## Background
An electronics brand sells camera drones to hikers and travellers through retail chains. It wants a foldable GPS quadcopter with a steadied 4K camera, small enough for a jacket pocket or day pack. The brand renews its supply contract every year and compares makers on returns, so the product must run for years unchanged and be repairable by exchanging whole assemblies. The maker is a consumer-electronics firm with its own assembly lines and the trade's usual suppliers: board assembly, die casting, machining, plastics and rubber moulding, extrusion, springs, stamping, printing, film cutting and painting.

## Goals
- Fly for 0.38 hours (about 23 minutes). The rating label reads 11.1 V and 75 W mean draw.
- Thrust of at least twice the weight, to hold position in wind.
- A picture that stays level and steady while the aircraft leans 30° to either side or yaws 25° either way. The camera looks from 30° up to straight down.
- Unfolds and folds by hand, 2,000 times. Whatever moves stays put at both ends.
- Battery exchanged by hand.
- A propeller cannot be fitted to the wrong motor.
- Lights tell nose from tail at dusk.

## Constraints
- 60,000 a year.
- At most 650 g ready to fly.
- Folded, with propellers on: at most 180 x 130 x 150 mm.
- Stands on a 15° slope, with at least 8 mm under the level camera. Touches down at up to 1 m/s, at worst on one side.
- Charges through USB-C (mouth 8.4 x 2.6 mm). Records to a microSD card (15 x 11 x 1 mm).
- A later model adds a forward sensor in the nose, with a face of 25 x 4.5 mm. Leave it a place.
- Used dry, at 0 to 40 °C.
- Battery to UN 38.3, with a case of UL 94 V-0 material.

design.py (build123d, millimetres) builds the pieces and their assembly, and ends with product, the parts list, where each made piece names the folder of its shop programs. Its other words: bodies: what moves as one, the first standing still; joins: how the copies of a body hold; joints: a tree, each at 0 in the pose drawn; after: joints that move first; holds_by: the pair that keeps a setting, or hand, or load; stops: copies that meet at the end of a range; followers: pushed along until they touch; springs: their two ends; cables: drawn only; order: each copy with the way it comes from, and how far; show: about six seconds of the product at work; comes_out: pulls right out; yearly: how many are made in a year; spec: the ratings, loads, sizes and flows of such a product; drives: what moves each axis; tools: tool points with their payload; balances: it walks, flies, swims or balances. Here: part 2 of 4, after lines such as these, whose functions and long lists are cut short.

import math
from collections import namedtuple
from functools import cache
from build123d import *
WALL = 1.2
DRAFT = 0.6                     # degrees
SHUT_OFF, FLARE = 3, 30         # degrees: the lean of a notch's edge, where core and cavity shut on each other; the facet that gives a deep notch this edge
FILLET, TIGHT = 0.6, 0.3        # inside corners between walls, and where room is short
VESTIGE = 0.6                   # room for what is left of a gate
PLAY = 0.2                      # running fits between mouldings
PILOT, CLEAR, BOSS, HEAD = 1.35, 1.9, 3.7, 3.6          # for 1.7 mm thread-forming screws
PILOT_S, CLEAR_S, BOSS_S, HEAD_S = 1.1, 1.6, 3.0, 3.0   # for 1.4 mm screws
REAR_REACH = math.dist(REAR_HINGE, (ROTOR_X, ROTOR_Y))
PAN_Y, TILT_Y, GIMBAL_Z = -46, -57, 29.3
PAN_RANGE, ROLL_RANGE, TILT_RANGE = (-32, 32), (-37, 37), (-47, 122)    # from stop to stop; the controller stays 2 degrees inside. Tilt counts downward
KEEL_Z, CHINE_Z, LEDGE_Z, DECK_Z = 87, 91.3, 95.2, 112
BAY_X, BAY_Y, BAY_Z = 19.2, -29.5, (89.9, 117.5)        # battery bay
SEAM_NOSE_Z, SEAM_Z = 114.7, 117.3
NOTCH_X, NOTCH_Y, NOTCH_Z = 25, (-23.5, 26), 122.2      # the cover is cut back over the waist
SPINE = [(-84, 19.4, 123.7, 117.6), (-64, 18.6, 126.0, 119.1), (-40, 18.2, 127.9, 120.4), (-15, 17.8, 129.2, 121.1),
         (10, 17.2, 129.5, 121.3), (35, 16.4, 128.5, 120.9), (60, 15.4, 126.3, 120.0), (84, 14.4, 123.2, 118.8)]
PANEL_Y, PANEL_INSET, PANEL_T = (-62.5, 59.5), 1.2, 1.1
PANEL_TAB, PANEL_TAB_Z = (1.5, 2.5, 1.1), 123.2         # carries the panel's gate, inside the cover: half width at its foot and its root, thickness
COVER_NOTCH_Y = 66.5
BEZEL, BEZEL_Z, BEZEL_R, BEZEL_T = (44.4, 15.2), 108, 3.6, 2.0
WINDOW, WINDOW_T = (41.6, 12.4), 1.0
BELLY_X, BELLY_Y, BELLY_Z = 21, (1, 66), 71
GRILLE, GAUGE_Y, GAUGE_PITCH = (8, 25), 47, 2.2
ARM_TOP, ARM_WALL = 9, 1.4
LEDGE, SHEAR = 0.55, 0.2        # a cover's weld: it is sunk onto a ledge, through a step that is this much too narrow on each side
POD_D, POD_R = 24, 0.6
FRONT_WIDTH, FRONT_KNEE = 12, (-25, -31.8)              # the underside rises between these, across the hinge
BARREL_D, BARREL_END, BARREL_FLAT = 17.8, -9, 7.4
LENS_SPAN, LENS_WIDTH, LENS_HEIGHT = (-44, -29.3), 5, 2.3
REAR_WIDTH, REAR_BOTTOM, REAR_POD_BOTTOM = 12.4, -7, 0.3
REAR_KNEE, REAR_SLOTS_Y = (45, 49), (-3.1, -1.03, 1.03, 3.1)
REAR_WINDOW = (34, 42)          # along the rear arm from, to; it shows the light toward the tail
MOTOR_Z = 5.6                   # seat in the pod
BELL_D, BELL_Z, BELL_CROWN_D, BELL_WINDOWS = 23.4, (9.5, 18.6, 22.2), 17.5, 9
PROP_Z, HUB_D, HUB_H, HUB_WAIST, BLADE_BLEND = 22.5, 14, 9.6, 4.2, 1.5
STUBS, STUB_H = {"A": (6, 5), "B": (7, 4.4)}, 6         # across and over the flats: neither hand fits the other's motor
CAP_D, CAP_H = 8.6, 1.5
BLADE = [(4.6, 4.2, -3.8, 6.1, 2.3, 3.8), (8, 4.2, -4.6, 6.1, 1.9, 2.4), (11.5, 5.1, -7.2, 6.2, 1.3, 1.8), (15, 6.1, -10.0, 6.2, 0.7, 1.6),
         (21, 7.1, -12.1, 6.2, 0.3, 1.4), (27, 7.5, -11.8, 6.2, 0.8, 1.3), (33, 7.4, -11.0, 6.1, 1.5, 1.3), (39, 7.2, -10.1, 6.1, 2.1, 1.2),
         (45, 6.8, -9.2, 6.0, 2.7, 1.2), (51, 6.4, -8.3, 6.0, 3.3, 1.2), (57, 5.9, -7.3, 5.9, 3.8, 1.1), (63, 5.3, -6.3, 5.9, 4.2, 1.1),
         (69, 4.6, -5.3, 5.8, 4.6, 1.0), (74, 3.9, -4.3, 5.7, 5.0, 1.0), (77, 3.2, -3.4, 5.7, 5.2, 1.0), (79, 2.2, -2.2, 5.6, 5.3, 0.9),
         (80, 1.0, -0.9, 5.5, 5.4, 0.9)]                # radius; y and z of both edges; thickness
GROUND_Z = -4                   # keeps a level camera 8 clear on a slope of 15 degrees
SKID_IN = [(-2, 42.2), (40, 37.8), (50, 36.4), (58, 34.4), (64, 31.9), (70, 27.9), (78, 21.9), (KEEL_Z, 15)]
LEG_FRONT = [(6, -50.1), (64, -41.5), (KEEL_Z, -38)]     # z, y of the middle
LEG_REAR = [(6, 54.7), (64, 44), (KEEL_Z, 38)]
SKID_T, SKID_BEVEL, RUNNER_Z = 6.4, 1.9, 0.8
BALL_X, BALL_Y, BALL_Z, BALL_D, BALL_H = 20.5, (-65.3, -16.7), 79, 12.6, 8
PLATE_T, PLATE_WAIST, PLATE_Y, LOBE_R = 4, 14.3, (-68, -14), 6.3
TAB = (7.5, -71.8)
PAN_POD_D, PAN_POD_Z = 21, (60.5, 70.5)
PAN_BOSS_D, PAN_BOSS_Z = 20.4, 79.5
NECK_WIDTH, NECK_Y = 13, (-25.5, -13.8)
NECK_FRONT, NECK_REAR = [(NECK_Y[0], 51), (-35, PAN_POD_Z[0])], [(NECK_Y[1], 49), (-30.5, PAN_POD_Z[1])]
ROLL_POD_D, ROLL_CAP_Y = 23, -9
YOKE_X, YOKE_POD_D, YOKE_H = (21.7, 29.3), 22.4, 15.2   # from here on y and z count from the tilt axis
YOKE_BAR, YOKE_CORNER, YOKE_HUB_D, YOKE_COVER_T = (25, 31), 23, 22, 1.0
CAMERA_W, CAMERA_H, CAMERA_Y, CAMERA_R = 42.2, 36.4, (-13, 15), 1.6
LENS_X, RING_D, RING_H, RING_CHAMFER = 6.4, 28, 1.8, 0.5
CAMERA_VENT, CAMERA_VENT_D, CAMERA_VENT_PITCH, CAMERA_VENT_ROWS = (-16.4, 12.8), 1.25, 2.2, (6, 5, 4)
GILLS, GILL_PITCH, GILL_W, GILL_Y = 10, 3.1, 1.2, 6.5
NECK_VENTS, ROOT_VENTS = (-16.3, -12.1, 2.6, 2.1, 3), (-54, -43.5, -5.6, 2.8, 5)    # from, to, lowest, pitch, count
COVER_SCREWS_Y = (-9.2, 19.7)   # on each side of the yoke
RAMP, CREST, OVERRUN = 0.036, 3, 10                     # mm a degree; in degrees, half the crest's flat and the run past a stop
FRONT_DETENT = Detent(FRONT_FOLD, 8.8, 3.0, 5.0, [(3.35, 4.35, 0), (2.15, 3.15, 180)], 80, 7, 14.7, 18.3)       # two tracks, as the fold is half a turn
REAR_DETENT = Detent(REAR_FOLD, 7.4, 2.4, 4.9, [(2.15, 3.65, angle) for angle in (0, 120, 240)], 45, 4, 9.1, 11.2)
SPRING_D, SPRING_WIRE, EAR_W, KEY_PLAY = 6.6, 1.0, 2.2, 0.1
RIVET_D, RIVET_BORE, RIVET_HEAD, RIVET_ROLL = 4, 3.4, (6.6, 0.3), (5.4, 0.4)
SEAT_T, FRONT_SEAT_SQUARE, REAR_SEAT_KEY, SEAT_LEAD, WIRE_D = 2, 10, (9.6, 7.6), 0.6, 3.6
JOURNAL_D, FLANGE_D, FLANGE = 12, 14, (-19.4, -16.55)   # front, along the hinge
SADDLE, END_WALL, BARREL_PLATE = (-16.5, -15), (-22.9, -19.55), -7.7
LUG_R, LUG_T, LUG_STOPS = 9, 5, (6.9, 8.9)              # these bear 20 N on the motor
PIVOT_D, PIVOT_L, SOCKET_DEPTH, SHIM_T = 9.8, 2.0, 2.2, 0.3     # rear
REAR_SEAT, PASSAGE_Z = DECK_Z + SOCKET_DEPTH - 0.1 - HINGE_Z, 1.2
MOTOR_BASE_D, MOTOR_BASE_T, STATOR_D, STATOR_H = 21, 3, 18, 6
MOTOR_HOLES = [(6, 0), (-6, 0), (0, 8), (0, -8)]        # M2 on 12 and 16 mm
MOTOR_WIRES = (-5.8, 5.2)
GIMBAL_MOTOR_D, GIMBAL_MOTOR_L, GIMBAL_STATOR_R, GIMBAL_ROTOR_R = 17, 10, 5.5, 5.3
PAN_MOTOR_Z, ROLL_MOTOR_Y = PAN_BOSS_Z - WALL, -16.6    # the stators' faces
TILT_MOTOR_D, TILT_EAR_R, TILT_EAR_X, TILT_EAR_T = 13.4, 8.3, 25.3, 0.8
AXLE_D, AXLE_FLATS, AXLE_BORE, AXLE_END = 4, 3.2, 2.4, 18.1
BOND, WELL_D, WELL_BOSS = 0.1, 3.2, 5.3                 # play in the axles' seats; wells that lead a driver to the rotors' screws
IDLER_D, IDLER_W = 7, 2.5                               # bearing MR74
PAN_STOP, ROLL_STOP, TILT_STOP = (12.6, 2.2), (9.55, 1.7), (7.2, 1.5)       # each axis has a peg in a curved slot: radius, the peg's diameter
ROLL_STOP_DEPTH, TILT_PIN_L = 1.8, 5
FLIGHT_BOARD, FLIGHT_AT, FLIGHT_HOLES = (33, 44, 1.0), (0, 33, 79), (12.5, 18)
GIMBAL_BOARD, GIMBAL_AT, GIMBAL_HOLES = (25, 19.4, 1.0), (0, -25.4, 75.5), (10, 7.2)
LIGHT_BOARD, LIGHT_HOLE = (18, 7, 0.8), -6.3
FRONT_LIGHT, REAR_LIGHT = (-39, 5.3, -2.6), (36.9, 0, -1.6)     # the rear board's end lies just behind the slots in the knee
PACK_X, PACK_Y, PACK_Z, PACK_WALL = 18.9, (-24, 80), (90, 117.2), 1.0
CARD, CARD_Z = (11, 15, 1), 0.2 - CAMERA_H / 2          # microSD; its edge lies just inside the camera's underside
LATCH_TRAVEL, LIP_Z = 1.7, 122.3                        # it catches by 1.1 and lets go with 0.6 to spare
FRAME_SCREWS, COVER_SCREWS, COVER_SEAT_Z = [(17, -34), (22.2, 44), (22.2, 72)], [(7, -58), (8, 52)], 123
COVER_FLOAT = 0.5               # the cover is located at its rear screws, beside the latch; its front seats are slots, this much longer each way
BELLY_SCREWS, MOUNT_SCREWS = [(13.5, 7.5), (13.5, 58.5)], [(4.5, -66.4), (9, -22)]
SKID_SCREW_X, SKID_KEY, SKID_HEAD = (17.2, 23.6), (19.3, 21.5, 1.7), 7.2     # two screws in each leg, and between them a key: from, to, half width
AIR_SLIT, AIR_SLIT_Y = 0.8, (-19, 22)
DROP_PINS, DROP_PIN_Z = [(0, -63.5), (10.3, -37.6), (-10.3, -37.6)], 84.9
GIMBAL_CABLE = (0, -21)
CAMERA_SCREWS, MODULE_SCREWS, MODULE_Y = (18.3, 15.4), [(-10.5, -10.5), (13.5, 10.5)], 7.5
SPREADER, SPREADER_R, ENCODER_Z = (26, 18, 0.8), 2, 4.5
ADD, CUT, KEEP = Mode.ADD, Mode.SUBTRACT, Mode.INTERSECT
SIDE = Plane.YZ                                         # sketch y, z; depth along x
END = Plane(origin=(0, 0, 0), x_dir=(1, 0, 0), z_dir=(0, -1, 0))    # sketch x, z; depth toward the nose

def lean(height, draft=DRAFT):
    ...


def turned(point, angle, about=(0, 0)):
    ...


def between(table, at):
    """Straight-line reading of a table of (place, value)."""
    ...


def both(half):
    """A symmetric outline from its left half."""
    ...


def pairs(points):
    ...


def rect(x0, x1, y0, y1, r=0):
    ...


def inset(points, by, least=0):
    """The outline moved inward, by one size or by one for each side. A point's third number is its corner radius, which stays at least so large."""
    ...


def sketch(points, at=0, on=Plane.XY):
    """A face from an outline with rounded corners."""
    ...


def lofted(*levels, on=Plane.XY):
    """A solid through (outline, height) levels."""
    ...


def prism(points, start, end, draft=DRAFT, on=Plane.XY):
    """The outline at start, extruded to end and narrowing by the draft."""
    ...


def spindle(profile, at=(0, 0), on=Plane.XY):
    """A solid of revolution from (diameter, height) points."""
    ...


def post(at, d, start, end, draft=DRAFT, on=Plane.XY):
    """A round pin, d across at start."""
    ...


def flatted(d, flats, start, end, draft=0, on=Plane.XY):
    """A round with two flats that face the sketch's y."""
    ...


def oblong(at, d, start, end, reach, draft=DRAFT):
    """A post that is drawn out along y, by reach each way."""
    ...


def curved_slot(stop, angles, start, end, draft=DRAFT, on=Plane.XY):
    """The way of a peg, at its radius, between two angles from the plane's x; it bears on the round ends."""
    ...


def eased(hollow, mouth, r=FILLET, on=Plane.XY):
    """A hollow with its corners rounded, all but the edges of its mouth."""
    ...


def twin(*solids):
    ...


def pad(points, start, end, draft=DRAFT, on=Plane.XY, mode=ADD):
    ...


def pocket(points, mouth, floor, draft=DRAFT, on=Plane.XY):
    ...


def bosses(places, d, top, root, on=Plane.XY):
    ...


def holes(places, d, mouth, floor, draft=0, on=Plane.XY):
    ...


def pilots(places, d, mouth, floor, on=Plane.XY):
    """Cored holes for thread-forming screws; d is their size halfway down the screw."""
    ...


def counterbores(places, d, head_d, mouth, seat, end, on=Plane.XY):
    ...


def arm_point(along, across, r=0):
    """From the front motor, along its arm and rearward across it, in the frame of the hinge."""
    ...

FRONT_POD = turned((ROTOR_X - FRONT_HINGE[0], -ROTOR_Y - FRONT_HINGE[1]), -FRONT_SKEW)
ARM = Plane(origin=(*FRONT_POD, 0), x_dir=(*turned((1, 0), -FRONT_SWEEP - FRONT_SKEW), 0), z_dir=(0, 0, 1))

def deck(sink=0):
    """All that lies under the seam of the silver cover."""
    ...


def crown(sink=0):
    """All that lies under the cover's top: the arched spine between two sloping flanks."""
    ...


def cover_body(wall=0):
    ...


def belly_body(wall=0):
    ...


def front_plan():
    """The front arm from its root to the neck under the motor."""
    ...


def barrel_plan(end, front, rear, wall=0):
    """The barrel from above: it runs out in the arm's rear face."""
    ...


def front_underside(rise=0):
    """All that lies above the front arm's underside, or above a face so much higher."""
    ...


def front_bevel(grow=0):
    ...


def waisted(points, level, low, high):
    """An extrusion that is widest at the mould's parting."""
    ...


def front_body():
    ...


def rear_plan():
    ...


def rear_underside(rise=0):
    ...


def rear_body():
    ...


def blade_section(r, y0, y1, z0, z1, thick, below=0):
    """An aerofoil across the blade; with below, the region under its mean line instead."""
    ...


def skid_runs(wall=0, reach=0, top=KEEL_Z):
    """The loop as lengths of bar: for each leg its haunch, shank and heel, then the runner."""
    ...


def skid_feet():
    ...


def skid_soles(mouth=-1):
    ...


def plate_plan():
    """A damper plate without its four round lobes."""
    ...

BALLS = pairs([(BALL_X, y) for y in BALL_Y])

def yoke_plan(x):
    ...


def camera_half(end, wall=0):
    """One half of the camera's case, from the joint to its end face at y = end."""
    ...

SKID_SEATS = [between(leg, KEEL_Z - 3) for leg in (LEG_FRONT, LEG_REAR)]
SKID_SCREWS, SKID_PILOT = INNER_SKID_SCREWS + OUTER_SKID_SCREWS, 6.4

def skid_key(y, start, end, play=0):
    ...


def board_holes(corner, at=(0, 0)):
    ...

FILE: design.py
def panel_plan(gap=0):
    width = [(y, half - PANEL_INSET) for y, half, *_ in SPINE]
    front, rear = PANEL_Y
    return inset(both([(between(width, front), front, 4), (between(width, 8) + 0.2, 8, 900), (between(width, rear), rear, 3)]), gap)


def cover_notches():
    """The way for the pack's latch, and a slit under each eave."""
    slit = prism(rect(NOTCH_X - 2, NOTCH_X + 1, *AIR_SLIT_Y), NOTCH_Z - 1, NOTCH_Z + AIR_SLIT, SHUT_OFF)       # leads the rotors' wash over the drive board
    return [prism(rect(-BAY_X + 1.3, BAY_X - 1.3, COVER_NOTCH_Y - 3, COVER_NOTCH_Y + 1), SEAM_Z - 1, LIP_Z, SHUT_OFF), *twin(slit)]


def make_top_cover():
    front, rear = pairs(COVER_SCREWS[:1]), pairs(COVER_SCREWS[1:])
    recess, seat = prism(panel_plan(), 120, 135, -DRAFT), COVER_SEAT_Z + WALL
    with BuildPart() as cover:
        add(cover_body())
        add(eased(cover_body(WALL), SEAM_NOSE_Z - 1, TIGHT) - (prism(panel_plan(-1.2), 120, 135, -DRAFT) - crown(PANEL_T + 1.1)), mode=CUT)
        add(deck(), mode=CUT)
        add(cover_notches(), mode=CUT)
        bosses(rear, HEAD + 2.2, COVER_SEAT_Z - 0.6, 125.9)
        add([oblong(at, HEAD + 2.2, COVER_SEAT_Z - 0.6, 125.9, COVER_FLOAT, -DRAFT) for at in front])
        add(recess - crown(PANEL_T), mode=CUT)
        half, start = PANEL_TAB[1] + PLAY, PANEL_Y[1] - PANEL_TAB[2] - VESTIGE - PLAY
        add(recess & prism(rect(-half, half, start, PANEL_Y[1] + 2, 0.5), PANEL_TAB_Z, 130, 0), mode=CUT)      # passes the panel's tab with its vestige
        counterbores(rear, CLEAR, HEAD, 130, seat, 120)
        holes(rear, BOSS + PLAY, 120, COVER_SEAT_Z)
        for d, floor, mouth, draft in ((HEAD, seat, 130, -DRAFT), (CLEAR, seat, 120, 0), (BOSS + PLAY, COVER_SEAT_Z, 120, 0)):
            add([oblong(at, d, floor, mouth, COVER_FLOAT, draft) for at in front], mode=CUT)
    return cover.part


def panel_tab():
    """It hangs under the panel's tail edge, and reaches on past it."""
    foot, root, thick = PANEL_TAB
    return prism(both([(foot, PANEL_TAB_Z), (root, PANEL_TAB_Z + 3.4)]), thick - PANEL_Y[1], -PANEL_Y[1] - 20, 0, END)


def make_spine_panel():
    with BuildPart() as panel:
        pad(panel_plan(0.05), PANEL_TAB_Z - 0.1, 135)
        add(crown(-0.05), mode=KEEP)
        add(crown(PANEL_T - 0.03) - panel_tab(), mode=CUT)
    return panel.part


def make_nose_bezel():
    """Drawn on the nose's face, z pointing forward."""
    (w, h), floor = BEZEL, BEZEL_T - WINDOW_T - 0.05
    with BuildPart() as bezel:
        with BuildSketch():
            RectangleRounded(w, h, BEZEL_R)
        extrude(amount=BEZEL_T)
        chamfer(bezel.faces().sort_by(Axis.Z)[-1].edges(), 0.3)
        with BuildSketch(Plane.XY.offset(floor)):
            RectangleRounded(WINDOW[0] + PLAY, WINDOW[1] + PLAY, BEZEL_R - 1.3)
        extrude(amount=BEZEL_T, mode=CUT)
        pad(rect(-16.8, 16.8, -4.3, 3.8, 1), 0, -1.1, 2)        # spigot in the shell's notch
        pocket(rect(-15.4, 15.4, -3, 2.5, 1), -2, BEZEL_T, 0)
    return bezel.part


def make_nose_window():
    with BuildPart() as window:
        with BuildSketch():
            RectangleRounded(*WINDOW, BEZEL_R - 1.4)
        extrude(amount=WINDOW_T + 0.05, taper=2)
    return window.part


def belly_notches():
    """Each rear leg enters the belly's side, and so do the leads in it."""
    return twin(prism(rect(BELLY_X - 2, BELLY_X + 1, LEG_REAR[-1][1] - SKID_T / 2 - 0.2, between(LEG_REAR, 79) + SKID_T / 2 + 0.3), 77.6, KEEL_Z + 1, -SHUT_OFF))


def make_belly_cover():
    floor = BELLY_Z + WALL
    with BuildPart() as belly:
        add(belly_body())
        add(eased(belly_body(WALL), KEEL_Z), mode=CUT)
        bosses(pairs(BELLY_SCREWS), BOSS, KEEL_Z, floor - 0.1)
        pilots(pairs(BELLY_SCREWS), PILOT, KEEL_Z, floor + 1)
        seats = board_holes(FLIGHT_HOLES, FLIGHT_AT)
        bosses(seats, BOSS + 0.3, FLIGHT_AT[2] - FLIGHT_BOARD[2] - 1.2, floor - 0.1)
        pilots(seats, PILOT, FLIGHT_AT[2], floor + 0.3)
        add(belly_notches(), mode=CUT)
        with BuildSketch(Plane.XY.offset(BELLY_Z - 1)):
            with Locations(GRILLE):
                for outer, count in ((4.2, 8), (2.2, 4)):
                    with BuildSketch(mode=Mode.PRIVATE) as ring:
                        Circle(outer)
                        Circle(outer - 1.05, mode=CUT)
                        with PolarLocations(0, count // 2):
                            Rectangle(10, 0.95, mode=CUT)
                    add(ring.sketch)
            with Locations((0, GAUGE_Y)):
                with GridLocations(GAUGE_PITCH, 0, 4, 1):
                    Circle(0.55)
        extrude(amount=WALL + 1.5, mode=CUT)
        for half, y0, y1 in ((15, BELLY_Y[0] + 7, GAUGE_Y + 2.4), (14.5, 53.5, 60.8)):     # styling lines
            line = rect(-half, half, y0, y1, 2)
            add(prism(line, BELLY_Z - 1, BELLY_Z + 0.25, 0) - prism(inset(line, 0.6), BELLY_Z - 1, BELLY_Z + 1, 0), mode=CUT)
    return belly.part


def skid_channel(wall=WALL):
    runs = skid_runs(wall, 3, KEEL_Z - SKID_HEAD + WALL - wall)
    return runs[0].fuse(*runs[1:])


def skid_pockets():
    """They take the shell's keys, and core out the legs' heads."""
    return [skid_key(y, KEEL_Z, KEEL_Z - SKID_HEAD + 1.4, KEY_PLAY / 2) for y in SKID_SEATS]


@cache
def make_left_skid():
    with BuildPart() as skid:
        add(skid_runs())
        add(skid_feet())
        ribs = [prism(rect(y - 0.75, y + 0.75, GROUND_Z, GROUND_Z + 10), 50, SKID_IN[0][1] + 0.4, on=SIDE) for y in (-33, 2.5, 38)]
        ribs += [prism(rect(y - 12, y + 12, 33.2, 34.8), 50, between(SKID_IN, 34) + 1.6, on=SIDE) for y in (LEG_FRONT[0][1], LEG_REAR[0][1])]
        add(skid_channel() - ribs, mode=CUT)
        for leg in (LEG_FRONT, LEG_REAR):                       # a square shoulder for the inner screw
            ends = [(between(leg, z), z) for z in (KEEL_Z - SKID_HEAD + 0.02, KEEL_Z + 1)]
            shoulder = [(y + side * (SKID_T / 2 - 0.4), z) for side in (1, -1) for y, z in ends[::side]]
            add(prism(shoulder, SKID_SCREW_X[1], SKID_IN[-1][1] + 0.2, on=SIDE) & prism(rect(0, 40, -60, 60), 70, KEEL_Z, 0))
        pilots(SKID_SCREWS, PILOT, KEEL_Z, KEEL_Z - SKID_PILOT)
        add(skid_pockets() + skid_soles(), mode=CUT)
    return skid.part


def mirrored(piece, about=Plane.XZ):
    with BuildPart() as other:
        add(mirror(piece, about, mode=Mode.PRIVATE))
    return other.part


def make_right_skid():
    return mirrored(make_left_skid(), Plane.YZ)


# ================================================================ arms
# What is left of the wall, and to what depth: the mouth that locates a cover, then the shear step. The step is drawn as moulded, before it melts.
REBATES = [(ARM_WALL - LEDGE - 0.05, WALL / 2), (ARM_WALL - LEDGE + SHEAR, WALL)]


def pod_room(at, wall, bottom):
    return post(at, POD_D - 2 * wall + 2 * lean(bottom), bottom, MOTOR_Z - wall)


def pod_seat(at, wall):
    """The cup that the motor stands in, seen from inside the arm."""
    return post(at, POD_D - 3.1 + 2 * wall, MOTOR_Z - wall, ARM_TOP + 1, -DRAFT)


def motor_mount(on):
    """The motor's seat, screw holes and wire way; the plane's x points away from the body."""
    holes([(0, 0)], MOTOR_BASE_D + PLAY, MOTOR_Z, ARM_TOP + 1, -DRAFT, on)
    holes(MOTOR_HOLES, 2.2, MOTOR_Z - 2, MOTOR_Z + 1, on=on)
    holes([(0, 0)], 5.5, MOTOR_Z - 2, MOTOR_Z + 1, on=on)
    holes([MOTOR_WIRES], WIRE_D, MOTOR_Z - 2, MOTOR_Z + 1, on=on)


def lift(detent):
    """How far the cam rises from a stop to the crest."""
    return RAMP * (detent.fold / 2 - 2 * CREST)


def cam_depth(detent):
    """From the seat's face to the cam's, with the arm on a stop."""
    return lift(detent) + 2 * RAMP * OVERRUN


def spring_depth(detent):
    return cam_depth(detent) + detent.body + detent.fitted


def cam_bore(detent, mouth, through, on):
    """Room for a cartridge whose seat's face is the plane: the cam's bore with two keyways, and the way of its spring."""
    floor, half = -cam_depth(detent) - detent.body - lift(detent) - 0.3, (EAR_W + KEY_PLAY) / 2
    bore = detent.d + PLAY
    return [spindle([(bore + 0.4, mouth), (bore + 2 * lean(floor), mouth - 0.3), (bore, floor), (SPRING_D + 0.6, floor), (SPRING_D + 0.5, through)], on=on),
            prism(rect(-half, half, -detent.ear - PLAY, detent.ear + PLAY), floor, mouth, -0.5, on)]


def light_post(at, top, on=Plane.XY):
    hole = [(at[0] + LIGHT_HOLE, at[1])]
    bosses(hole, BOSS_S, at[2], top, on)
    pilots(hole, PILOT_S, at[2], at[2] + 4, on)


@cache
def front_room(wall=ARM_WALL):
    """The hollow of the front arm, open underneath."""
    bottom, top = -ARM_TOP - 1, ARM_TOP - wall
    with BuildPart() as room:
        pad(inset(front_plan(), wall - lean(bottom)), bottom, top)
        add(front_bevel(wall), mode=CUT)
        add(pod_seat(FRONT_POD, wall), mode=CUT)
        add(pod_room(FRONT_POD, wall, bottom))
        arch = post((0, 0), BARREL_D - 2 * wall, -10, 30, 0, SIDE).fuse(prism(rect(-10, 30, -7.2, 7.2), bottom, 0, 0))
        add(prism(barrel_plan(BARREL_PLATE + wall, wall - BARREL_FLAT - 0.1, 7.5 - wall, wall - lean(bottom)), bottom, ARM_TOP) & arch)
    return room.part


def front_vents():
    """The slots by the motor, which face forward, and those at the root, which face the tail. All run along the hinge."""
    def row(start, end, low, pitch, count, faces, way):
        a, b = (arm_point(*p) for p in zip((start, end), faces))
        plan = [(a[0] - way * 2.3, a[1]), (b[0] - way * (2.3 if way > 0 else 1.7), b[1]), (way * 90, b[1]), (way * 90, a[1])]
        return [prism(plan, low + i * pitch - pitch / 4, low + i * pitch + pitch / 4, 0) for i in range(count)]
    return row(*NECK_VENTS, (0, -2.9), -1), row(*ROOT_VENTS, (FRONT_WIDTH, FRONT_WIDTH), 1)


FRONT_SEAT = Plane((END_WALL[1], 0, 0), x_dir=(0, 0, 1), z_dir=(-1, 0, 0))


def front_cam_bore():
    return cam_bore(FRONT_DETENT, END_WALL[1] - FLANGE[0], END_WALL[1] - BARREL_PLATE - ARM_WALL - 0.5, FRONT_SEAT)


def lens_notch(gap=0):
    return prism(rect(LENS_SPAN[0] + gap, LENS_SPAN[1] - gap, -1, LENS_WIDTH - gap), -ARM_TOP - 1, LENS_HEIGHT - ARM_TOP - gap, 0, ARM)


@cache
def make_left_front_arm():
    """Drawn on its hinge, x along the hinge."""
    with BuildPart() as arm:
        add(front_body())
        add(front_room(), mode=CUT)
        add([front_room(wall) - front_cover_top(depth) for wall, depth in REBATES], mode=CUT)
        add(spindle([(FLANGE_D - 0.6, FLANGE[0]), (FLANGE_D, FLANGE[0] + 0.3), (FLANGE_D, FLANGE[1] - 0.1), (JOURNAL_D, FLANGE[1]),
                     (JOURNAL_D, BARREL_END + 0.5)], on=SIDE))
        add(post((0, 0), 2 * LUG_R, FLANGE[0], FLANGE[1] - 0.1, 0, SIDE) & prism(rect(-30, 0, 5, 10), -LUG_T / 2, LUG_T / 2, 0))      # the stop lug
        add(front_cam_bore(), mode=CUT)
        motor_mount(ARM)
        light_post(FRONT_LIGHT, ARM_TOP - 1, ARM)
        add([*sum(front_vents(), []), lens_notch()], mode=CUT)
    return arm.part


@cache
def make_left_front_cover():
    with BuildPart() as cover:
        add(front_body())
        add(front_room(ARM_WALL - LEDGE), mode=KEEP)
        add(front_cover_top(WALL), mode=CUT)
        add(lens_notch(), mode=CUT)
    return cover.part


def front_cover_top(rise, draft=0.3):
    """All that lies above the inner face of the front arm's cover."""
    corners = [(-65, rise / 2), (-30, rise / 2), (-10, -20), (20, -20), (20, 20), (-42, 20)]
    over = prism([arm_point(*p) for p in corners], -ARM_TOP, 11, -draft) - prism(rect(-20, 30, -1, 20), -13, 13, 1)
    return (front_underside(rise) & over).fuse(post((0, 0), BARREL_D - 2 * rise, -20, 30, 0, SIDE), prism(rect(-20, 30, -12, 12), -2.5, 13, -draft))


def make_right_front_arm():
    return mirrored(make_left_front_arm())


def make_right_front_cover():
    return mirrored(make_left_front_cover())


def make_light_lens():
    """x along the arm, y rearward from its front face, z up from its underside."""
    half = (LENS_SPAN[1] - LENS_SPAN[0]) / 2 - 0.05
    with BuildPart() as lens:
        pad([(0.1, 0, 0.5), (LENS_WIDTH - 0.05, 0), (LENS_WIDTH - 0.05, WALL), (LENS_WIDTH + 1, WALL), (LENS_WIDTH + 1, LENS_HEIGHT - 0.05),
             (0.05, LENS_HEIGHT - 0.05)], -half, half, 0, SIDE)
    return lens.part


@cache
def rear_room(wall=ARM_WALL):
    """The hollow of the rear arm, open underneath; a passage leads under the cartridge into the eye."""
    bottom, start = REAR_BOTTOM - PIVOT_L - 1, PIVOT_D / 2 - 0.8
    plan = [(start, *p[1:]) if p[0] == 0 else p for p in rear_plan()]
    with BuildPart() as room:
        channel = prism(inset(plan, wall - lean(bottom)), bottom, ARM_TOP - wall) - pod_seat((REAR_REACH, 0), wall)
        hollow = [channel, pod_room((REAR_REACH, 0), wall, bottom)]
        add([eased(part, bottom) for part in hollow] if wall == ARM_WALL else hollow)
        ceiling = PASSAGE_Z - wall
        add(post((0, 0), PIVOT_D + 0.4 - 2 * wall, bottom, ceiling))
        pad(rect(0, 8, wall - 3.3, 3.3 - wall), bottom, ceiling)
    return room.part


def rear_cover_top(rise, gap=0):
    """All that lies above the inner face of the rear arm's cover, or round the pivot."""
    return rear_underside(rise).fuse(post((0, 0), PIVOT_D + 1.4 + gap, -12, 0, -DRAFT))

def rear_arm(tail):
    """Drawn on its pivot, x along the arm. Left and right differ only in the window, which is on the side toward the tail: y = 1 or -1."""
    with BuildPart() as arm:
        add(rear_body())
        for root, end in ((ARM_TOP - 0.5, ARM_TOP + PIVOT_L + 0.4), (REAR_BOTTOM + 0.5, REAR_BOTTOM - PIVOT_L - 0.2)):
            add(spindle([(PIVOT_D + 0.06, root), (PIVOT_D - 0.04, end - math.copysign(0.3, end)), (PIVOT_D - 0.4, end)]))
        add(rear_room(), mode=CUT)
        add([rear_room(wall) - rear_cover_top(depth) for wall, depth in REBATES], mode=CUT)
        add(cam_bore(REAR_DETENT, ARM_TOP + PIVOT_L + 0.4 - REAR_SEAT, PASSAGE_Z - 2 - REAR_SEAT, Plane.XY.offset(REAR_SEAT)), mode=CUT)
        motor_mount(Plane((REAR_REACH, 0, 0)))
        light_post(REAR_LIGHT, ARM_TOP - 1)
        # open to the arm's underside, so that it needs no slide in the mould
        pocket(rect(*REAR_WINDOW, *sorted((4.5 * tail, 7 * tail))), REAR_BOTTOM - 1, REAR_LIGHT[2] - LIGHT_BOARD[2])
    return arm.part


def make_left_rear_arm():
    return rear_arm(1)


def make_right_rear_arm():
    return rear_arm(-1)


def make_rear_cover():
    with BuildPart() as cover:
        add(rear_body())
        add(rear_room(ARM_WALL - LEDGE), mode=KEEP)
        add(rear_cover_top(WALL, PLAY), mode=CUT)
        add([prism(rect(REAR_KNEE[0] - 1, REAR_KNEE[1] - 0.2, y - 0.5, y + 0.5), -9, 3, 1) for y in REAR_SLOTS_Y], mode=CUT)     # the rear light shines out here
    return cover.part


def lobes(detent, turn_over=False):
    """The lobes of a cam or a seat, on z = 0: each has a flat crest between two helical flanks."""
    height, found = lift(detent) + RAMP * OVERRUN, []
    for inner, outer, angle in detent.lobes:
        wall = sketch([(inner, -0.2), (outer, -0.2), (outer - lean(height), height), (inner + lean(height), height)], 0, Plane.XZ)
        lobe = Solid.revolve(wall, 2 * detent.flank, Axis.Z).rotate(Axis.Z, -detent.flank)
        steps = [(detent.flank + 4) * k / 8 for k in range(9)]
        ramp = Solid.make_loft([sketch(rect(inner - 0.5, outer + 0.5, height - RAMP * (a - CREST), height + 1), 0, Plane.XZ).outer_wire().rotate(Axis.Z, a) for a in steps])
        found.append((lobe - ramp - ramp.mirror(Plane.XZ)).rotate(Axis.Z, angle))
    return [lobe.mirror(Plane.XY) for lobe in found] if turn_over else found


def detent_cam(detent):
    """Its face is z = 0. Two ears slide in the arm's keyways; a flat between the lobes keeps its gate clear of the bore."""
    with BuildPart() as cam:
        add(post((0, 0), detent.d, 0, -detent.body))
        pad(rect(-EAR_W / 2, EAR_W / 2, -detent.ear, detent.ear, 0.3), 0, -detent.body)
        add(lobes(detent))
        add(waisted(rect(VESTIGE - detent.d / 2, detent.d, -detent.d, detent.d), 0, -detent.d, detent.d), mode=KEEP)
        holes([(0, 0)], RIVET_D + PLAY + 0.05, -detent.body, 0, DRAFT)
    return cam.part


def make_detent_cam():
    return detent_cam(REAR_DETENT)


def make_front_detent_cam():
    return detent_cam(FRONT_DETENT)


def make_detent_seat():
    """Its face is z = 0. The chamfers on its flats wind the cartridge up as the upper frame goes on; a third flat keeps its gate clear of the socket."""
    d, half = REAR_SEAT_KEY[0], REAR_SEAT_KEY[1] / 2
    with BuildPart() as seat:
        add(post((0, 0), d, 0, SEAT_T))
        pad(both([(half, 0), (half - lean(SEAT_T), SEAT_T - SEAT_LEAD), (half - SEAT_LEAD, SEAT_T)]), -d, d, 0, SIDE, KEEP)
        pad(rect(-d, d / 2 - VESTIGE, -d, d), 0, SEAT_T, mode=KEEP)
        add(lobes(REAR_DETENT, True))
        holes([(0, 0)], RIVET_D + 0.15, SEAT_T, 0, DRAFT)
    return seat.part


def make_front_detent_seat():
    """Its face is z = 0. Its cut corners wind the cartridge up as the arm is laid in."""
    half, corner = FRONT_SEAT_SQUARE / 2, FRONT_SEAT_SQUARE / 2 - 2 * SEAT_LEAD
    with BuildPart() as seat:
        pad(both([(corner, -half), (half, -corner), (half, corner), (corner, half)]), 0, SEAT_T)
        add(lobes(FRONT_DETENT, True))
        holes([(0, 0)], RIVET_D + 0.15, SEAT_T, 0, DRAFT)
    return seat.part


def hinge_rivet(detent):
    """As rolled over the seat, whose face is z = 0."""
    under = -spring_depth(detent)
    with BuildPart() as rivet:
        add(spindle([(RIVET_HEAD[0], under - RIVET_HEAD[1]), (RIVET_HEAD[0], under), (RIVET_D, under), (RIVET_D, SEAT_T),
                     (RIVET_ROLL[0], SEAT_T), (RIVET_ROLL[0], SEAT_T + RIVET_ROLL[1], 0.3)]))
        holes([(0, 0)], RIVET_BORE, under - 1, SEAT_T + 1)
    return rivet.part


def make_hinge_rivet():
    return hinge_rivet(REAR_DETENT)


def make_front_hinge_rivet():
    return hinge_rivet(FRONT_DETENT)


def sleeve(outer, bore, length):
    with BuildPart() as tube:
        with BuildSketch():
            Circle(outer / 2)
            Circle(bore / 2, mode=CUT)
        extrude(amount=length)
    return tube.part


def make_detent_spring():
    return sleeve(SPRING_D, SPRING_D - 2 * SPRING_WIRE, REAR_DETENT.fitted)


def make_front_detent_spring():
    return sleeve(SPRING_D, SPRING_D - 2 * SPRING_WIRE, FRONT_DETENT.fitted)


def make_pivot_shim():
    return sleeve(REAR_WIDTH - 0.4, PIVOT_D + PLAY, SHIM_T)


# ================================================================ rotors
def propeller(kind):
    """Turns anticlockwise, seen from above; its hub has the key of that kind."""
    blade = Solid.make_loft([blade_section(*row) for row in BLADE])
    d, flats = STUBS[kind]
    with BuildPart() as piece:
        add(spindle([(HUB_D - 0.15, 0), (HUB_D, HUB_WAIST), (HUB_D - 0.15, HUB_H - 1), (HUB_D - 2.2, HUB_H)]).rotate(Axis.Z, 90))
        with PolarLocations(0, 2):
            add(blade)
        curves = [edge for edge in piece.edges() if edge.geom_type not in (GeomType.LINE, GeomType.CIRCLE)]
        fillet([edge for edge in curves if math.hypot((edge @ 0.5).X, (edge @ 0.5).Y) < HUB_D / 2 + 0.1], BLADE_BLEND)
        add(flatted(d + 0.15, flats + 0.15, 0, STUB_H + 0.2, 0.5), mode=CUT)
        add([prism(rect(-2, 2, y - 0.75, y + 0.75, 0.6), 0, 4.5, 1) for y in (4.6, -4.6)], mode=CUT)     # cored from below
        counterbores([(0, 0)], 3.2, CAP_D + PLAY, HUB_H, HUB_H - CAP_H, 0)
    return piece.part


def make_propeller_a():
    return mirrored(propeller("A"))


def make_propeller_b():
    return propeller("B")


def make_motor_stator():
    """Outrunner 1806: base, bearing tube and nine wound teeth. z = 0 is the mounting face."""
    pack = 5.6
    with BuildPart() as stator:
        add(spindle([(MOTOR_BASE_D - 0.6, 0), (MOTOR_BASE_D, 0.3), (MOTOR_BASE_D, MOTOR_BASE_T), (7, MOTOR_BASE_T), (7, pack + STATOR_H + 2)]))
        with BuildSketch(Plane.XY.offset(pack)):
            Circle(STATOR_D / 2)
            Circle(STATOR_D / 2 - 0.8, mode=CUT)
            with PolarLocations(STATOR_D / 2, 9, 20):
                Rectangle(3, 1.2, mode=CUT)
        extrude(amount=STATOR_H)
        with Locations((0, 0, pack + STATOR_H / 2)):
            with PolarLocations(5.7, 9):
                Box(5.4, 2.3, STATOR_H + 2.4)
        holes([(0, 0)], 2.05, 0, 20)
        holes(MOTOR_HOLES, 2, 0, MOTOR_BASE_T)
        holes(board_holes(MOTOR_WIRES), WIRE_D, 0, MOTOR_BASE_T)
    return stator.part


def make_motor_bell(kind):
    """Its can with twelve magnets, cooling windows, shaft, clip and flatted propeller stub."""
    low, shoulder, top = (z - MOTOR_Z for z in BELL_Z)
    seat = PROP_Z - MOTOR_Z
    with BuildPart() as bell:
        add(spindle([(BELL_D, low), (BELL_D, shoulder + 2.2), (BELL_CROWN_D, top), (12, top), (12, seat)]))
        add(spindle([(BELL_D - 1.8, low), (BELL_D - 1.8, shoulder + 1.5), (BELL_CROWN_D - 1, top - 1)]), mode=CUT)
        with Locations((0, 0, low + 4.7)):
            with PolarLocations(10.05, 12):
                Box(1.7, 4.1, STATOR_H + 0.6)
        with Locations((0, 0, shoulder + 2)):
            with PolarLocations(11, BELL_WINDOWS):
                Box(4.6, 5.6, 4, mode=CUT)
        add(spindle([(3.8, -0.7), (3.8, -0.1), (2, -0.1), (2, seat - 1)]))
        add(flatted(*STUBS[kind], seat - 0.5, seat + STUB_H))
        holes([(0, 0)], 3, seat + STUB_H, seat)
    return bell.part


# ================================================================ gimbal
STATOR_HOLES = [turned((GIMBAL_STATOR_R, 0), angle) for angle in (30, 150, 270)]
ROTOR_HOLES = pairs([(GIMBAL_ROTOR_R, 0)])
BALL_NECK, BALL_LIP, BALL_WEB = 7.4, 10, 2.2
BALL_WALL = 1                   # hollow, of 30 Shore A: the gimbal hangs softly enough to be free of the rotors' shake
PAN = Plane((0, PAN_Y, 0))
ROLL = Plane(origin=(0, 0, GIMBAL_Z), x_dir=(1, 0, 0), z_dir=(0, -1, 0))        # depth toward the nose
CAP_SCREWS = [*pairs([turned((7.8, 0), 330)]), (0, 17)]
GIMBAL_SCREWS = [(GIMBAL_AT[0] + x, GIMBAL_AT[1] + y) for x, y in pairs([GIMBAL_HOLES])]


def damper_plate(bottom, outward, *islands):
    """A tray with four eyes; the balls' lips are sunk in its top (outward = 1) or its underside (-1)."""
    top = bottom + PLATE_T
    pad(plate_plan(), top, bottom)
    add([post(at, 2 * LOBE_R, top, bottom) for at in BALLS])
    for x, y in BALLS:
        eye = Plane((x, y, 0), x_dir=(math.copysign(1, x), math.copysign(1, y - sum(BALL_Y) / 2), 0), z_dir=(0, 0, 1))
        add([prism(rect(LOBE_R - 1.2, LOBE_R + 0.6, a, a + 1.5), top, bottom, on=eye) for a in (-2.7, 1.2)])
    tray = prism(inset(plate_plan(), WALL), top, bottom + WALL) - [*[post(at, 2 * LOBE_R - 0.2, top, bottom, -DRAFT) for at in BALLS], *islands]
    add(eased(tray, top), mode=CUT)
    face = top if outward > 0 else bottom
    counterbores(BALLS, BALL_NECK + 0.1, BALL_LIP + PLAY, face, face - outward * (PLATE_T - BALL_WEB), face - outward * PLATE_T)


def make_upper_plate():
    bottom = BALL_Z + BALL_H / 2
    with BuildPart() as plate:
        damper_plate(bottom, 1)
        tab = rect(-TAB[0], TAB[0], TAB[1], PLATE_Y[0] + 0.6)
        pad(tab, KEEL_Z, bottom)
        add(eased(prism(inset(tab, [WALL, WALL, 0.6, WALL]), KEEL_Z, bottom + WALL), KEEL_Z), mode=CUT)
        bosses(pairs(MOUNT_SCREWS), BOSS, KEEL_Z, bottom + WALL / 2)
        pilots(pairs(MOUNT_SCREWS), PILOT, KEEL_Z, bottom)
        holes(DROP_PINS, BOSS_S + 1.3, bottom, bottom + WALL + 0.1)
        pocket(rect(-6, 6, GIMBAL_CABLE[1] - 2.5, GIMBAL_CABLE[1] + 2.5, 1.5), bottom, bottom + WALL + 0.1, 0)     # passes the cable's plug
    return plate.part


def make_lower_plate():
    bottom = BALL_Z - BALL_H / 2 - PLATE_T
    floor = bottom + WALL / 2
    with BuildPart() as plate:
        dome = post((0, 0), PAN_BOSS_D, PAN_BOSS_Z, floor, -DRAFT, PAN)
        add(dome)
        damper_plate(bottom, -1, dome)
        add(eased(post((0, 0), GIMBAL_MOTOR_D + 1, bottom, PAN_MOTOR_Z, on=PAN), bottom, TIGHT), mode=CUT)
        holes([(0, 0)], 5, PAN_MOTOR_Z - 1, PAN_BOSS_Z, on=PAN)
        holes([(x, -y) for x, y in STATOR_HOLES], CLEAR_S, PAN_MOTOR_Z - 1, PAN_BOSS_Z, on=PAN)
        bosses(DROP_PINS, BOSS_S - 0.1, DROP_PIN_Z, floor)
        pilots(DROP_PINS, PILOT_S, DROP_PIN_Z, DROP_PIN_Z - 5)
        bosses(GIMBAL_SCREWS, BOSS_S, GIMBAL_AT[2], floor)
        pilots(GIMBAL_SCREWS, PILOT_S, GIMBAL_AT[2], bottom + 0.9)
        add(curved_slot(PAN_STOP, [90 + angle for angle in PAN_RANGE], bottom, bottom + WALL + 0.1, 0, PAN), mode=CUT)
    return plate.part


def make_damper_ball():
    half, neck, lip = BALL_H / 2, BALL_H / 2 + BALL_WEB, BALL_H / 2 + PLATE_T - 0.2
    bore, hollow, waist, roof = 2.4, 4.2, 4.7, half - BALL_WALL
    with BuildPart() as ball:
        with BuildSketch(Plane.XZ) as outline:
            with BuildLine():
                Polyline((waist, half), (BALL_NECK / 2, half), (BALL_NECK / 2, neck), (BALL_LIP / 2, neck), (BALL_LIP / 2, lip), (bore, lip), (bore, roof), (hollow, roof))
                ThreePointArc((hollow, roof), (BALL_D / 2 - BALL_WALL, 0), (hollow, -roof))
                Polyline((hollow, -roof), (bore, -roof), (bore, -lip), (BALL_LIP / 2, -lip), (BALL_LIP / 2, -neck), (BALL_NECK / 2, -neck), (BALL_NECK / 2, -half), (waist, -half))
                ThreePointArc((waist, -half), (BALL_D / 2, 0), (waist, half))
            make_face()
            fillet(outline.vertices().group_by(Axis.X)[0].filter_by_position(Axis.Y, -half, half), BALL_WALL)      # leads the neck off the mould's pin
        revolve(axis=Axis.Z)
    return ball.part


def pan_cup():
    return eased(post((0, 0), PAN_POD_D - 2.5, PAN_POD_Z[1], PAN_POD_Z[0] + WALL, on=PAN), PAN_POD_Z[1])


def neck_band(half, top, start, end):
    return prism(rect(-half, half, GIMBAL_Z, top), -start, -end, on=END)


def roll_slot():
    return curved_slot(ROLL_STOP, [270 + angle for angle in ROLL_RANGE], -NECK_Y[0], -NECK_Y[0] - ROLL_STOP_DEPTH, DRAFT, ROLL)


def make_pan_arm():
    (low, top), (front, rear) = PAN_POD_Z, NECK_Y
    face = PAN_MOTOR_Z - GIMBAL_MOTOR_L
    with BuildPart() as arm:
        profile = [(front, GIMBAL_Z + 5), *NECK_FRONT, (PAN_Y, low), (PAN_Y, top), *NECK_REAR[::-1], (rear, GIMBAL_Z + 5)]
        add(prism(profile, -8, 8, 0, SIDE) & neck_band(NECK_WIDTH / 2 + 0.2, top + 1, PAN_Y, rear))
        add(post((0, 0), PAN_POD_D, low, top, 0, PAN))
        add(post((0, 0), ROLL_POD_D, -front, -rear, on=ROLL))
        channel = [(front + WALL, GIMBAL_Z + 10.4), (front + WALL, NECK_FRONT[0][1] + 0.5), (NECK_FRONT[1][0] + 0.4, low + WALL + 0.1), (PAN_Y + 6, low + WALL + 0.2),
                   (PAN_Y + 6, top), (0, top), (0, GIMBAL_Z + 7), (ROLL_MOTOR_Y + WALL, GIMBAL_Z + 7.1), (ROLL_MOTOR_Y + WALL, GIMBAL_Z + 10.3)]
        add(eased(prism(channel, -8, 8, 0, SIDE) & neck_band(NECK_WIDTH / 2 - 1.2, top - 1, rear + 1, PAN_Y), -rear - 1, on=END), mode=CUT)
        add(pan_cup(), mode=CUT)
        bosses(ROTOR_HOLES, WELL_BOSS, face, low + WALL / 2, PAN)
        counterbores(ROTOR_HOLES, CLEAR_S, WELL_D, low, face - WALL, face, PAN)
        add(eased(post((0, 0), GIMBAL_MOTOR_D + 1.2, -front, -ROLL_MOTOR_Y, on=ROLL), -front, TIGHT, ROLL), mode=CUT)
        add(eased(post((0, 0), ROLL_POD_D - 2.8, -rear, -ROLL_MOTOR_Y - WALL, 0, ROLL), -rear, on=ROLL), mode=CUT)
        holes([(0, 0)], 5, -rear, -front, on=ROLL)
        holes(STATOR_HOLES, CLEAR_S, -rear, -ROLL_MOTOR_Y + 1, on=ROLL)
        bosses(CAP_SCREWS[:2], BOSS_S, -ROLL_CAP_Y + WALL, -ROLL_MOTOR_Y - WALL / 2, ROLL)
        pilots(CAP_SCREWS[:2], PILOT_S, -ROLL_CAP_Y, -ROLL_CAP_Y + 4.7, ROLL)
        bosses(CAP_SCREWS[2:], BOSS_S, -rear, -front - WALL / 2, ROLL)
        pilots(CAP_SCREWS[2:], PILOT_S, -rear, -rear + 4, ROLL)
        add(post((0, PAN_STOP[0]), PAN_STOP[1], top - 0.3, top + 2, on=PAN))
        add(roll_slot(), mode=CUT)
        add([prism(rect(x - 0.35, x + 0.35, 13.5, 20), -front + 1, -front - 0.25, 0, ROLL) for x in (-3, 0, 3)], mode=CUT)
    return arm.part


def countersinks(places, face, inward, on):
    add([spindle([(2.7, face), (2.7, face + 0.1 * inward), (CLEAR_S - 0.1, face + 0.7 * inward), (CLEAR_S - 0.1, face + 1.6 * inward)], at, on) for at in places], mode=CUT)


def make_pan_cover():
    (knee, head), rear = NECK_REAR, NECK_Y[1]
    with BuildPart() as cover:
        strip = [(rear, GIMBAL_Z + 9), knee, head, (head[0] + 1.5, head[1]), (rear + WALL, knee[1] + 0.4), (rear + WALL, GIMBAL_Z + 9)]
        pad(strip, 0.15 - NECK_WIDTH / 2, NECK_WIDTH / 2 - 0.15, 0, SIDE)
        add(spindle([(ROLL_POD_D - 0.3, -rear), (ROLL_POD_D - 0.5, -ROLL_CAP_Y, 1)], on=ROLL))
        holes([(0, 0)], ROLL_POD_D - 2.8, -rear + 0.1, -ROLL_CAP_Y + WALL, 1, ROLL)
        countersinks(CAP_SCREWS[:2], -ROLL_CAP_Y, 1, ROLL)
        countersinks(CAP_SCREWS[2:], -rear - WALL, 1, ROLL)
    return cover.part


def yoke_band(front):
    """The height of the yoke's arms and bar, tapering toward the tail and toward each side."""
    top = [(x, YOKE_H / 2 + lean(1) * (YOKE_X[1] - x)) for x in (40, YOKE_X[0] - 1)]
    return prism(both([*[(x, -z) for x, z in top[::-1]], *top]), -front, -YOKE_BAR[1] - 2, on=END)


def yoke_mouth():
    mouth = YOKE_POD_D / 2 + 1
    return eased(prism(rect(-YOKE_X[0], YOKE_X[0], -25, 25), mouth, -YOKE_BAR[0], 0.5, END), mouth, on=END)


def yoke_hollow():
    """The left pod with its cable channel, and the tunnel through the bar to the hub."""
    mouth, floor, half = YOKE_X[1] + 0.5, YOKE_X[0] + WALL, YOKE_H / 2 - 1.45
    room = post((0, 0), YOKE_POD_D - 2 * WALL, mouth, floor, on=SIDE).fuse(prism(rect(5, YOKE_BAR[1] - WALL, -half, half), mouth, floor, on=SIDE))
    return [eased(room, mouth, on=SIDE), prism(rect(YOKE_BAR[0] + 1.1, YOKE_BAR[1] - WALL - 0.1, 0.2 - half, half - 0.2, FILLET), floor + 1, 6.5, on=SIDE)]


HUB = Plane(origin=(0, 0, 0), x_dir=(0, 0, 1), z_dir=(0, 1, 0))         # depth toward the tail
TILT_EARS = [(0, TILT_EAR_R), (0, -TILT_EAR_R)]
COVER_HOLES = [(y, 0) for y in COVER_SCREWS_Y]


def yoke_bores():
    """Through the left pod, the idler's seat and the slot of the tilt stop; through the right one, the tilt motor's shaft and screws."""
    floor = YOKE_X[0] + WALL
    seat = [(IDLER_D + 0.4, floor + IDLER_W), (IDLER_D + BOND, floor + IDLER_W - 0.3), (IDLER_D + BOND, floor), (IDLER_D - 1.2, floor), (IDLER_D - 1.2, 20)]
    stop = curved_slot(TILT_STOP, TILT_RANGE, floor + 0.5, YOKE_X[0] - 0.5, DRAFT, SIDE)
    return [spindle(seat, on=SIDE), stop], [post((0, 0), AXLE_D + 1, -floor - 0.5, -20, 0, SIDE), *[post(at, PILOT_S + 0.04, -TILT_EAR_X, -20, on=SIDE) for at in TILT_EARS]]


def make_yoke():
    """Drawn where the roll and tilt axes cross. The tilt motor is in its right pod, the idler in its left."""
    floor, face = YOKE_X[0] + WALL, ROLL_MOTOR_Y - GIMBAL_MOTOR_L - TILT_Y
    with BuildPart() as yoke:
        add(prism(yoke_plan(YOKE_X[1]), -10, 10, 0) & yoke_band(0))
        add(twin(post((0, 0), YOKE_POD_D, YOKE_X[1], YOKE_X[0] - 1, -DRAFT, SIDE)))
        add(yoke_mouth(), mode=CUT)
        add(post((0, 0), YOKE_HUB_D, *YOKE_BAR, on=HUB))
        add(twin(*yoke_hollow()), mode=CUT)
        add(eased(post((0, 0), YOKE_HUB_D - 2.6, YOKE_BAR[1], YOKE_BAR[0] + WALL, on=HUB), YOKE_BAR[1], on=HUB), mode=CUT)
        bosses(ROTOR_HOLES, WELL_BOSS, face, YOKE_BAR[0] + WALL / 2, HUB)
        counterbores(ROTOR_HOLES, CLEAR_S, WELL_D, YOKE_BAR[0], face - WALL, face, HUB)
        bosses([(-ROLL_STOP[0], 0)], ROLL_STOP[1], NECK_Y[0] - TILT_Y + ROLL_STOP_DEPTH - 0.3, YOKE_BAR[0] + WALL / 2, HUB)
        for side in (1, -1):
            bosses(COVER_HOLES, BOSS_S, side * YOKE_X[1], side * (floor - 0.3), SIDE)
            pilots(COVER_HOLES, PILOT_S, side * YOKE_X[1], side * (YOKE_X[1] - 4), SIDE)
        bosses(TILT_EARS, BOSS_S, -TILT_EAR_X, 0.3 - floor, SIDE)
        bosses([(0, 0)], IDLER_D + 2.6, floor + IDLER_W, floor - 0.3, SIDE)
        add(sum(yoke_bores(), []), mode=CUT)
    return yoke.part


def make_yoke_cover():
    outside = YOKE_X[1] + YOKE_COVER_T
    with BuildPart() as cover:
        add(yoke_band(0).fuse(post((0, 0), YOKE_POD_D, 0, 40, 0, SIDE)))
        pad(yoke_plan(outside), -15, 15, 0, mode=KEEP)
        pocket(yoke_plan(YOKE_X[1]), -15, 15, 0)
        pad(rect(YOKE_X[0] + 0.3, 40, -20, YOKE_BAR[1] - 0.3), -15, 15, 0, mode=KEEP)
        countersinks(COVER_HOLES, outside, -1, SIDE)
    return cover.part


CASE_HOLES = board_holes(CAMERA_SCREWS)
RING_BORE = RING_D - 2.4
MASK = (RING_BORE - 0.2, 17, 0.3)


def camera_ear(gap=0):
    """The rear half reaches round the tilt axis with an ear on each side."""
    return prism([(-4.2 - gap, -4 - gap, 3.5), (CAMERA_Y[1] - 0.6, -4.3 - gap), (CAMERA_Y[1] - 0.6, 4.3 + gap), (-4.2 - gap, 4 + gap, 3.5)],
                 AXLE_END - gap, CAMERA_W / 2 + gap * 9, 0, SIDE)


def camera_room(end, reach):
    """The hollow of one half, with a screw boss left in each corner."""
    blocks = [prism(rect(x - reach - 3 * (x < 0), x + reach + 3 * (x > 0), z - reach - 3 * (z < 0), z + reach + 3 * (z > 0), reach), 0, -end, -DRAFT, END) for x, z in CASE_HOLES]
    return eased(camera_half(end, WALL) - blocks, 0, on=END)


def make_camera_front():
    front = -CAMERA_Y[0]
    with BuildPart() as case:
        add(camera_half(CAMERA_Y[0]))
        add(camera_room(CAMERA_Y[0], 1.6), mode=CUT)
        add(twin(camera_ear(0.1)), mode=CUT)
        pilots(CASE_HOLES, PILOT_S, 0, 4, END)
        bosses(MODULE_SCREWS, BOSS_S, -MODULE_Y, front - WALL / 2, END)
        pilots(MODULE_SCREWS, PILOT_S, -MODULE_Y, 4 - MODULE_Y, END)
        add(post((LENS_X, 0), RING_BORE - 0.1, front - 0.1, front + 0.6, 0, END))
        holes([(LENS_X, 0)], MASK[1], front - 2, front + 1, on=END)
        holes([(CAMERA_VENT[0] + i * CAMERA_VENT_PITCH, CAMERA_VENT[1] - row * CAMERA_VENT_PITCH) for row, count in enumerate(CAMERA_VENT_ROWS) for i in range(count)],
              CAMERA_VENT_D, front - WALL - 0.01, front + 1, on=END)
    return case.part


def camera_gills():
    xs = [(i - (GILLS - 1) / 2) * GILL_PITCH for i in range(GILLS)]
    return [prism(rect(x - GILL_W / 2, x + GILL_W / 2, GILL_Y, CAMERA_Y[1] + 1), CAMERA_H / 2 - 4, CAMERA_H / 2 + 1, -DRAFT) for x in xs]


def camera_sockets():
    """Left, the round seats that the idler's axle and the stop pin are bonded in.
    Right, a flatted seat in which a screw draws the tilt motor's shaft against the floor."""
    keyed = flatted(AXLE_D + BOND, AXLE_FLATS + BOND, -AXLE_END, -40, 0, SIDE).fuse(post((0, 0), CLEAR_S, WALL + 0.1 - AXLE_END, -20, 0, SIDE))
    return [post((0, 0), AXLE_D + BOND, AXLE_END - 0.1, 40, 0, SIDE), post((TILT_STOP[0], 0), TILT_STOP[1] + BOND, AXLE_END - 0.1, 40, 0, SIDE)], [keyed]


def card_slot():
    """Takes a microSD card from below; its mouth widens for a fingernail."""
    slot = rect(-CARD[0] / 2 - 0.3, CARD[0] / 2 + 0.3, MODULE_Y + 0.9, MODULE_Y + 1.5 + CARD[2])
    return lofted((inset(slot, -0.9), -CAMERA_H / 2 - 0.1), (slot, WALL + 0.2 - CAMERA_H / 2))


def make_camera_back():
    back = -CAMERA_Y[1]
    with BuildPart() as case:
        add(camera_half(CAMERA_Y[1]))
        add(camera_room(CAMERA_Y[1], 2.4), mode=CUT)
        taper = lofted((rect(AXLE_END + 0.05, CAMERA_W / 2 - 0.05, -5, 5), 4.5), (rect(AXLE_END + 0.1, CAMERA_W / 2, -5, 5), 0),
                       (rect(AXLE_END - 0.05, CAMERA_W / 2 - 0.6, -5, 5), back), on=END)
        add(twin(camera_ear() & taper))
        pad(rect(-AXLE_END - 0.5, WALL - AXLE_END - 0.03, -2.8, 2.8), 3, back + WALL / 2, -DRAFT, END)      # the floor of the flatted seat
        counterbores(CASE_HOLES, CLEAR_S, HEAD_S - 0.1, back, -WALL, 0, END)
        add([*camera_gills(), *sum(camera_sockets(), []), card_slot()], mode=CUT)
    return case.part


def make_lens_ring():
    with BuildPart() as ring:
        with BuildSketch():
            Circle(RING_D / 2)
            Circle(RING_BORE / 2, mode=CUT)
        extrude(amount=RING_H)
        chamfer(ring.faces().sort_by(Axis.Z)[-1].outer_wire().edges(), RING_CHAMFER)
    return ring.part


def make_lens_mask():
    return sleeve(*MASK)


def make_lens_glass():
    with BuildPart() as glass:
        Cylinder(RING_BORE / 2 - 0.1, 0.7, align=(Align.CENTER, Align.CENTER, Align.MIN))
    return glass.part


AXLE_HEAD, AXLE_LEAD = (5.2, 0.7), 0.3
AXLE_L = YOKE_X[0] + WALL + IDLER_W - AXLE_END


def make_idler_axle():
    """z = 0 is under its head."""
    with BuildPart() as axle:
        add(spindle([(AXLE_D - 2 * AXLE_LEAD, -AXLE_L), (AXLE_D, AXLE_LEAD - AXLE_L), (AXLE_D, 0), (AXLE_HEAD[0], 0), AXLE_HEAD]))
        holes([(0, 0)], AXLE_BORE, -AXLE_L, AXLE_HEAD[1])
    return axle.part


def make_axle_bush():
    """Lines the axle for the camera's cable. z = 0 is under its flange."""
    with BuildPart() as bush:
        add(spindle([(AXLE_BORE - 0.05, -AXLE_L - AXLE_HEAD[1]), (AXLE_BORE - 0.05, 0), (3.6, 0), (3.6, 0.3)]))
        holes([(0, 0)], 1.9, -10, 1)
    return bush.part


def make_idler_outer():
    return sleeve(IDLER_D, 5.7, IDLER_W)


def make_idler_inner():
    return sleeve(5.6, AXLE_D, IDLER_W)


def make_heat_spreader():
    with BuildPart() as plate:
        with BuildSketch():
            RectangleRounded(*SPREADER[:2], SPREADER_R)
        extrude(amount=SPREADER[2])
    return plate.part


def make_thermal_pad():
    """As it sits, squeezed from 3.5 to 3."""
    with BuildPart() as gap_pad:
        Box(12, 12, CAMERA_Y[1] - WALL - SPREADER[2] - MODULE_Y - 2.5, align=(Align.CENTER, Align.CENTER, Align.MIN))
    return gap_pad.part


def make_camera_module():
    """Image board with its M12 x 0.5 lens; behind it the encoder and a flat push-push socket for a microSD card. z points forward from the board's front."""
    tip = MODULE_Y - CAMERA_Y[0] + 0.5
    with BuildPart() as module:
        pad(rect(-13.5, 16.3, -13.2, 13.2, 3), 0, -1, 0)
        pad(rect(LENS_X - 7, LENS_X + 7, -7, 7, 1), 0, 7, 0)
        add(spindle([(12, 7), (12, 12), (14, 12), (14, tip - 3), (16.4, tip - 2.5), (16.4, tip), (13, tip), (8, tip - 1.4), (5, tip - 0.8)], (LENS_X, 0)))
        pad(rect(-6, 6, ENCODER_Z - 6, ENCODER_Z + 6), -1, -2.5, 0)
        pad(rect(-6.9, 6.9, CARD_Z + 1.6, CARD_Z + CARD[1] + 0.6), 0, -2.5, 0)
        pocket(rect(-CARD[0] / 2 - 0.05, CARD[0] / 2 + 0.05, CARD_Z, CARD_Z + CARD[1]), -1.15, -1.25 - CARD[2], 0)
        pad(rect(CARD[0] / 2 - 0.5, 6, CARD_Z + 7.05, CARD_Z + 8.15), -1.1, -2.3, 0)       # the lock spring, in the card's notch
        holes(MODULE_SCREWS, CLEAR_S, 0, -1)
    return module.part


def make_memory_card():
    """z = 0 is its face toward the board, y = 0 its outer edge."""
    width, length, thick = CARD
    with BuildPart() as card:
        pad(rect(-width / 2, width / 2, 0, length, 0.8), 0, -thick, 0)
        pocket(rect(width / 2 - 0.7, width, 7, 8.2), 0, -thick, 0)
    return card.part


def make_stop_pin():
    with BuildPart() as pin:
        add(spindle([(TILT_STOP[1] - 0.3, 0), (TILT_STOP[1], 0.3), (TILT_STOP[1], TILT_PIN_L)]))
    return pin.part


def make_gimbal_stator():
    """Hollow-shaft motor 1404 with Hall sensors. z = 0 is the mounting face."""
    with BuildPart() as stator:
        add(spindle([(GIMBAL_MOTOR_D, 0), (GIMBAL_MOTOR_D, 2.6), (7, 2.6), (7, 3.3), (13.8, 3.3), (13.8, 7.3), (7, 7.3), (7, 7.7)]))
        holes([(0, 0)], 4.05, 0, 8)
        holes(STATOR_HOLES, 1.4, 0, 2.6)
    return stator.part

def make_gimbal_rotor():
    with BuildPart() as rotor:
        add(spindle([(GIMBAL_MOTOR_D, 2.9), (GIMBAL_MOTOR_D, GIMBAL_MOTOR_L - 0.3), (GIMBAL_MOTOR_D - 0.6, GIMBAL_MOTOR_L)]))
        holes([(0, 0)], 14.3, 2.9, 7.75)
        add(post((0, 0), 4, 0.2, 8, 0))
        holes([(0, 0)], 2.8, 0, GIMBAL_MOTOR_L)
        holes(ROTOR_HOLES, 1.4, GIMBAL_MOTOR_L, 7.5)
    return rotor.part


def make_tilt_stator():
    """Flat motor 1103 with two ears. z = 0 is the ears' seat; the shaft leaves toward -z."""
    with BuildPart() as stator:
        add(spindle([(TILT_MOTOR_D, -2.2), (TILT_MOTOR_D, TILT_EAR_T), (11, TILT_EAR_T), (11, 2.9)]))
        with BuildSketch():
            SlotCenterToCenter(2 * TILT_EAR_R, 3, rotation=90)
            with Locations(*TILT_EARS):
                Circle(CLEAR_S / 2, mode=CUT)
        extrude(amount=TILT_EAR_T)
        holes([(0, 0)], AXLE_D + 0.05, -3, 3)
    return stator.part


SHAFT_TAP = 3


def make_tilt_rotor():
    with BuildPart() as rotor:
        add(post((0, 0), TILT_MOTOR_D, 1, 3.6, 0))
        holes([(0, 0)], 11.4, 1, 2.95)
        add(post((0, 0), AXLE_D, 3.2, CAMERA_W / 2 + 0.2 - TILT_EAR_X, 0))
        add(flatted(AXLE_D, AXLE_FLATS, 0, AXLE_END - TILT_EAR_X))
        holes([(0, 0)], 1.4, AXLE_END - TILT_EAR_X, AXLE_END - TILT_EAR_X + SHAFT_TAP)
    return rotor.part


# ================================================================ battery pack
def pack_plan(wall=0):
    return inset(rect(-PACK_X, PACK_X, *PACK_Y, 2.5), wall)
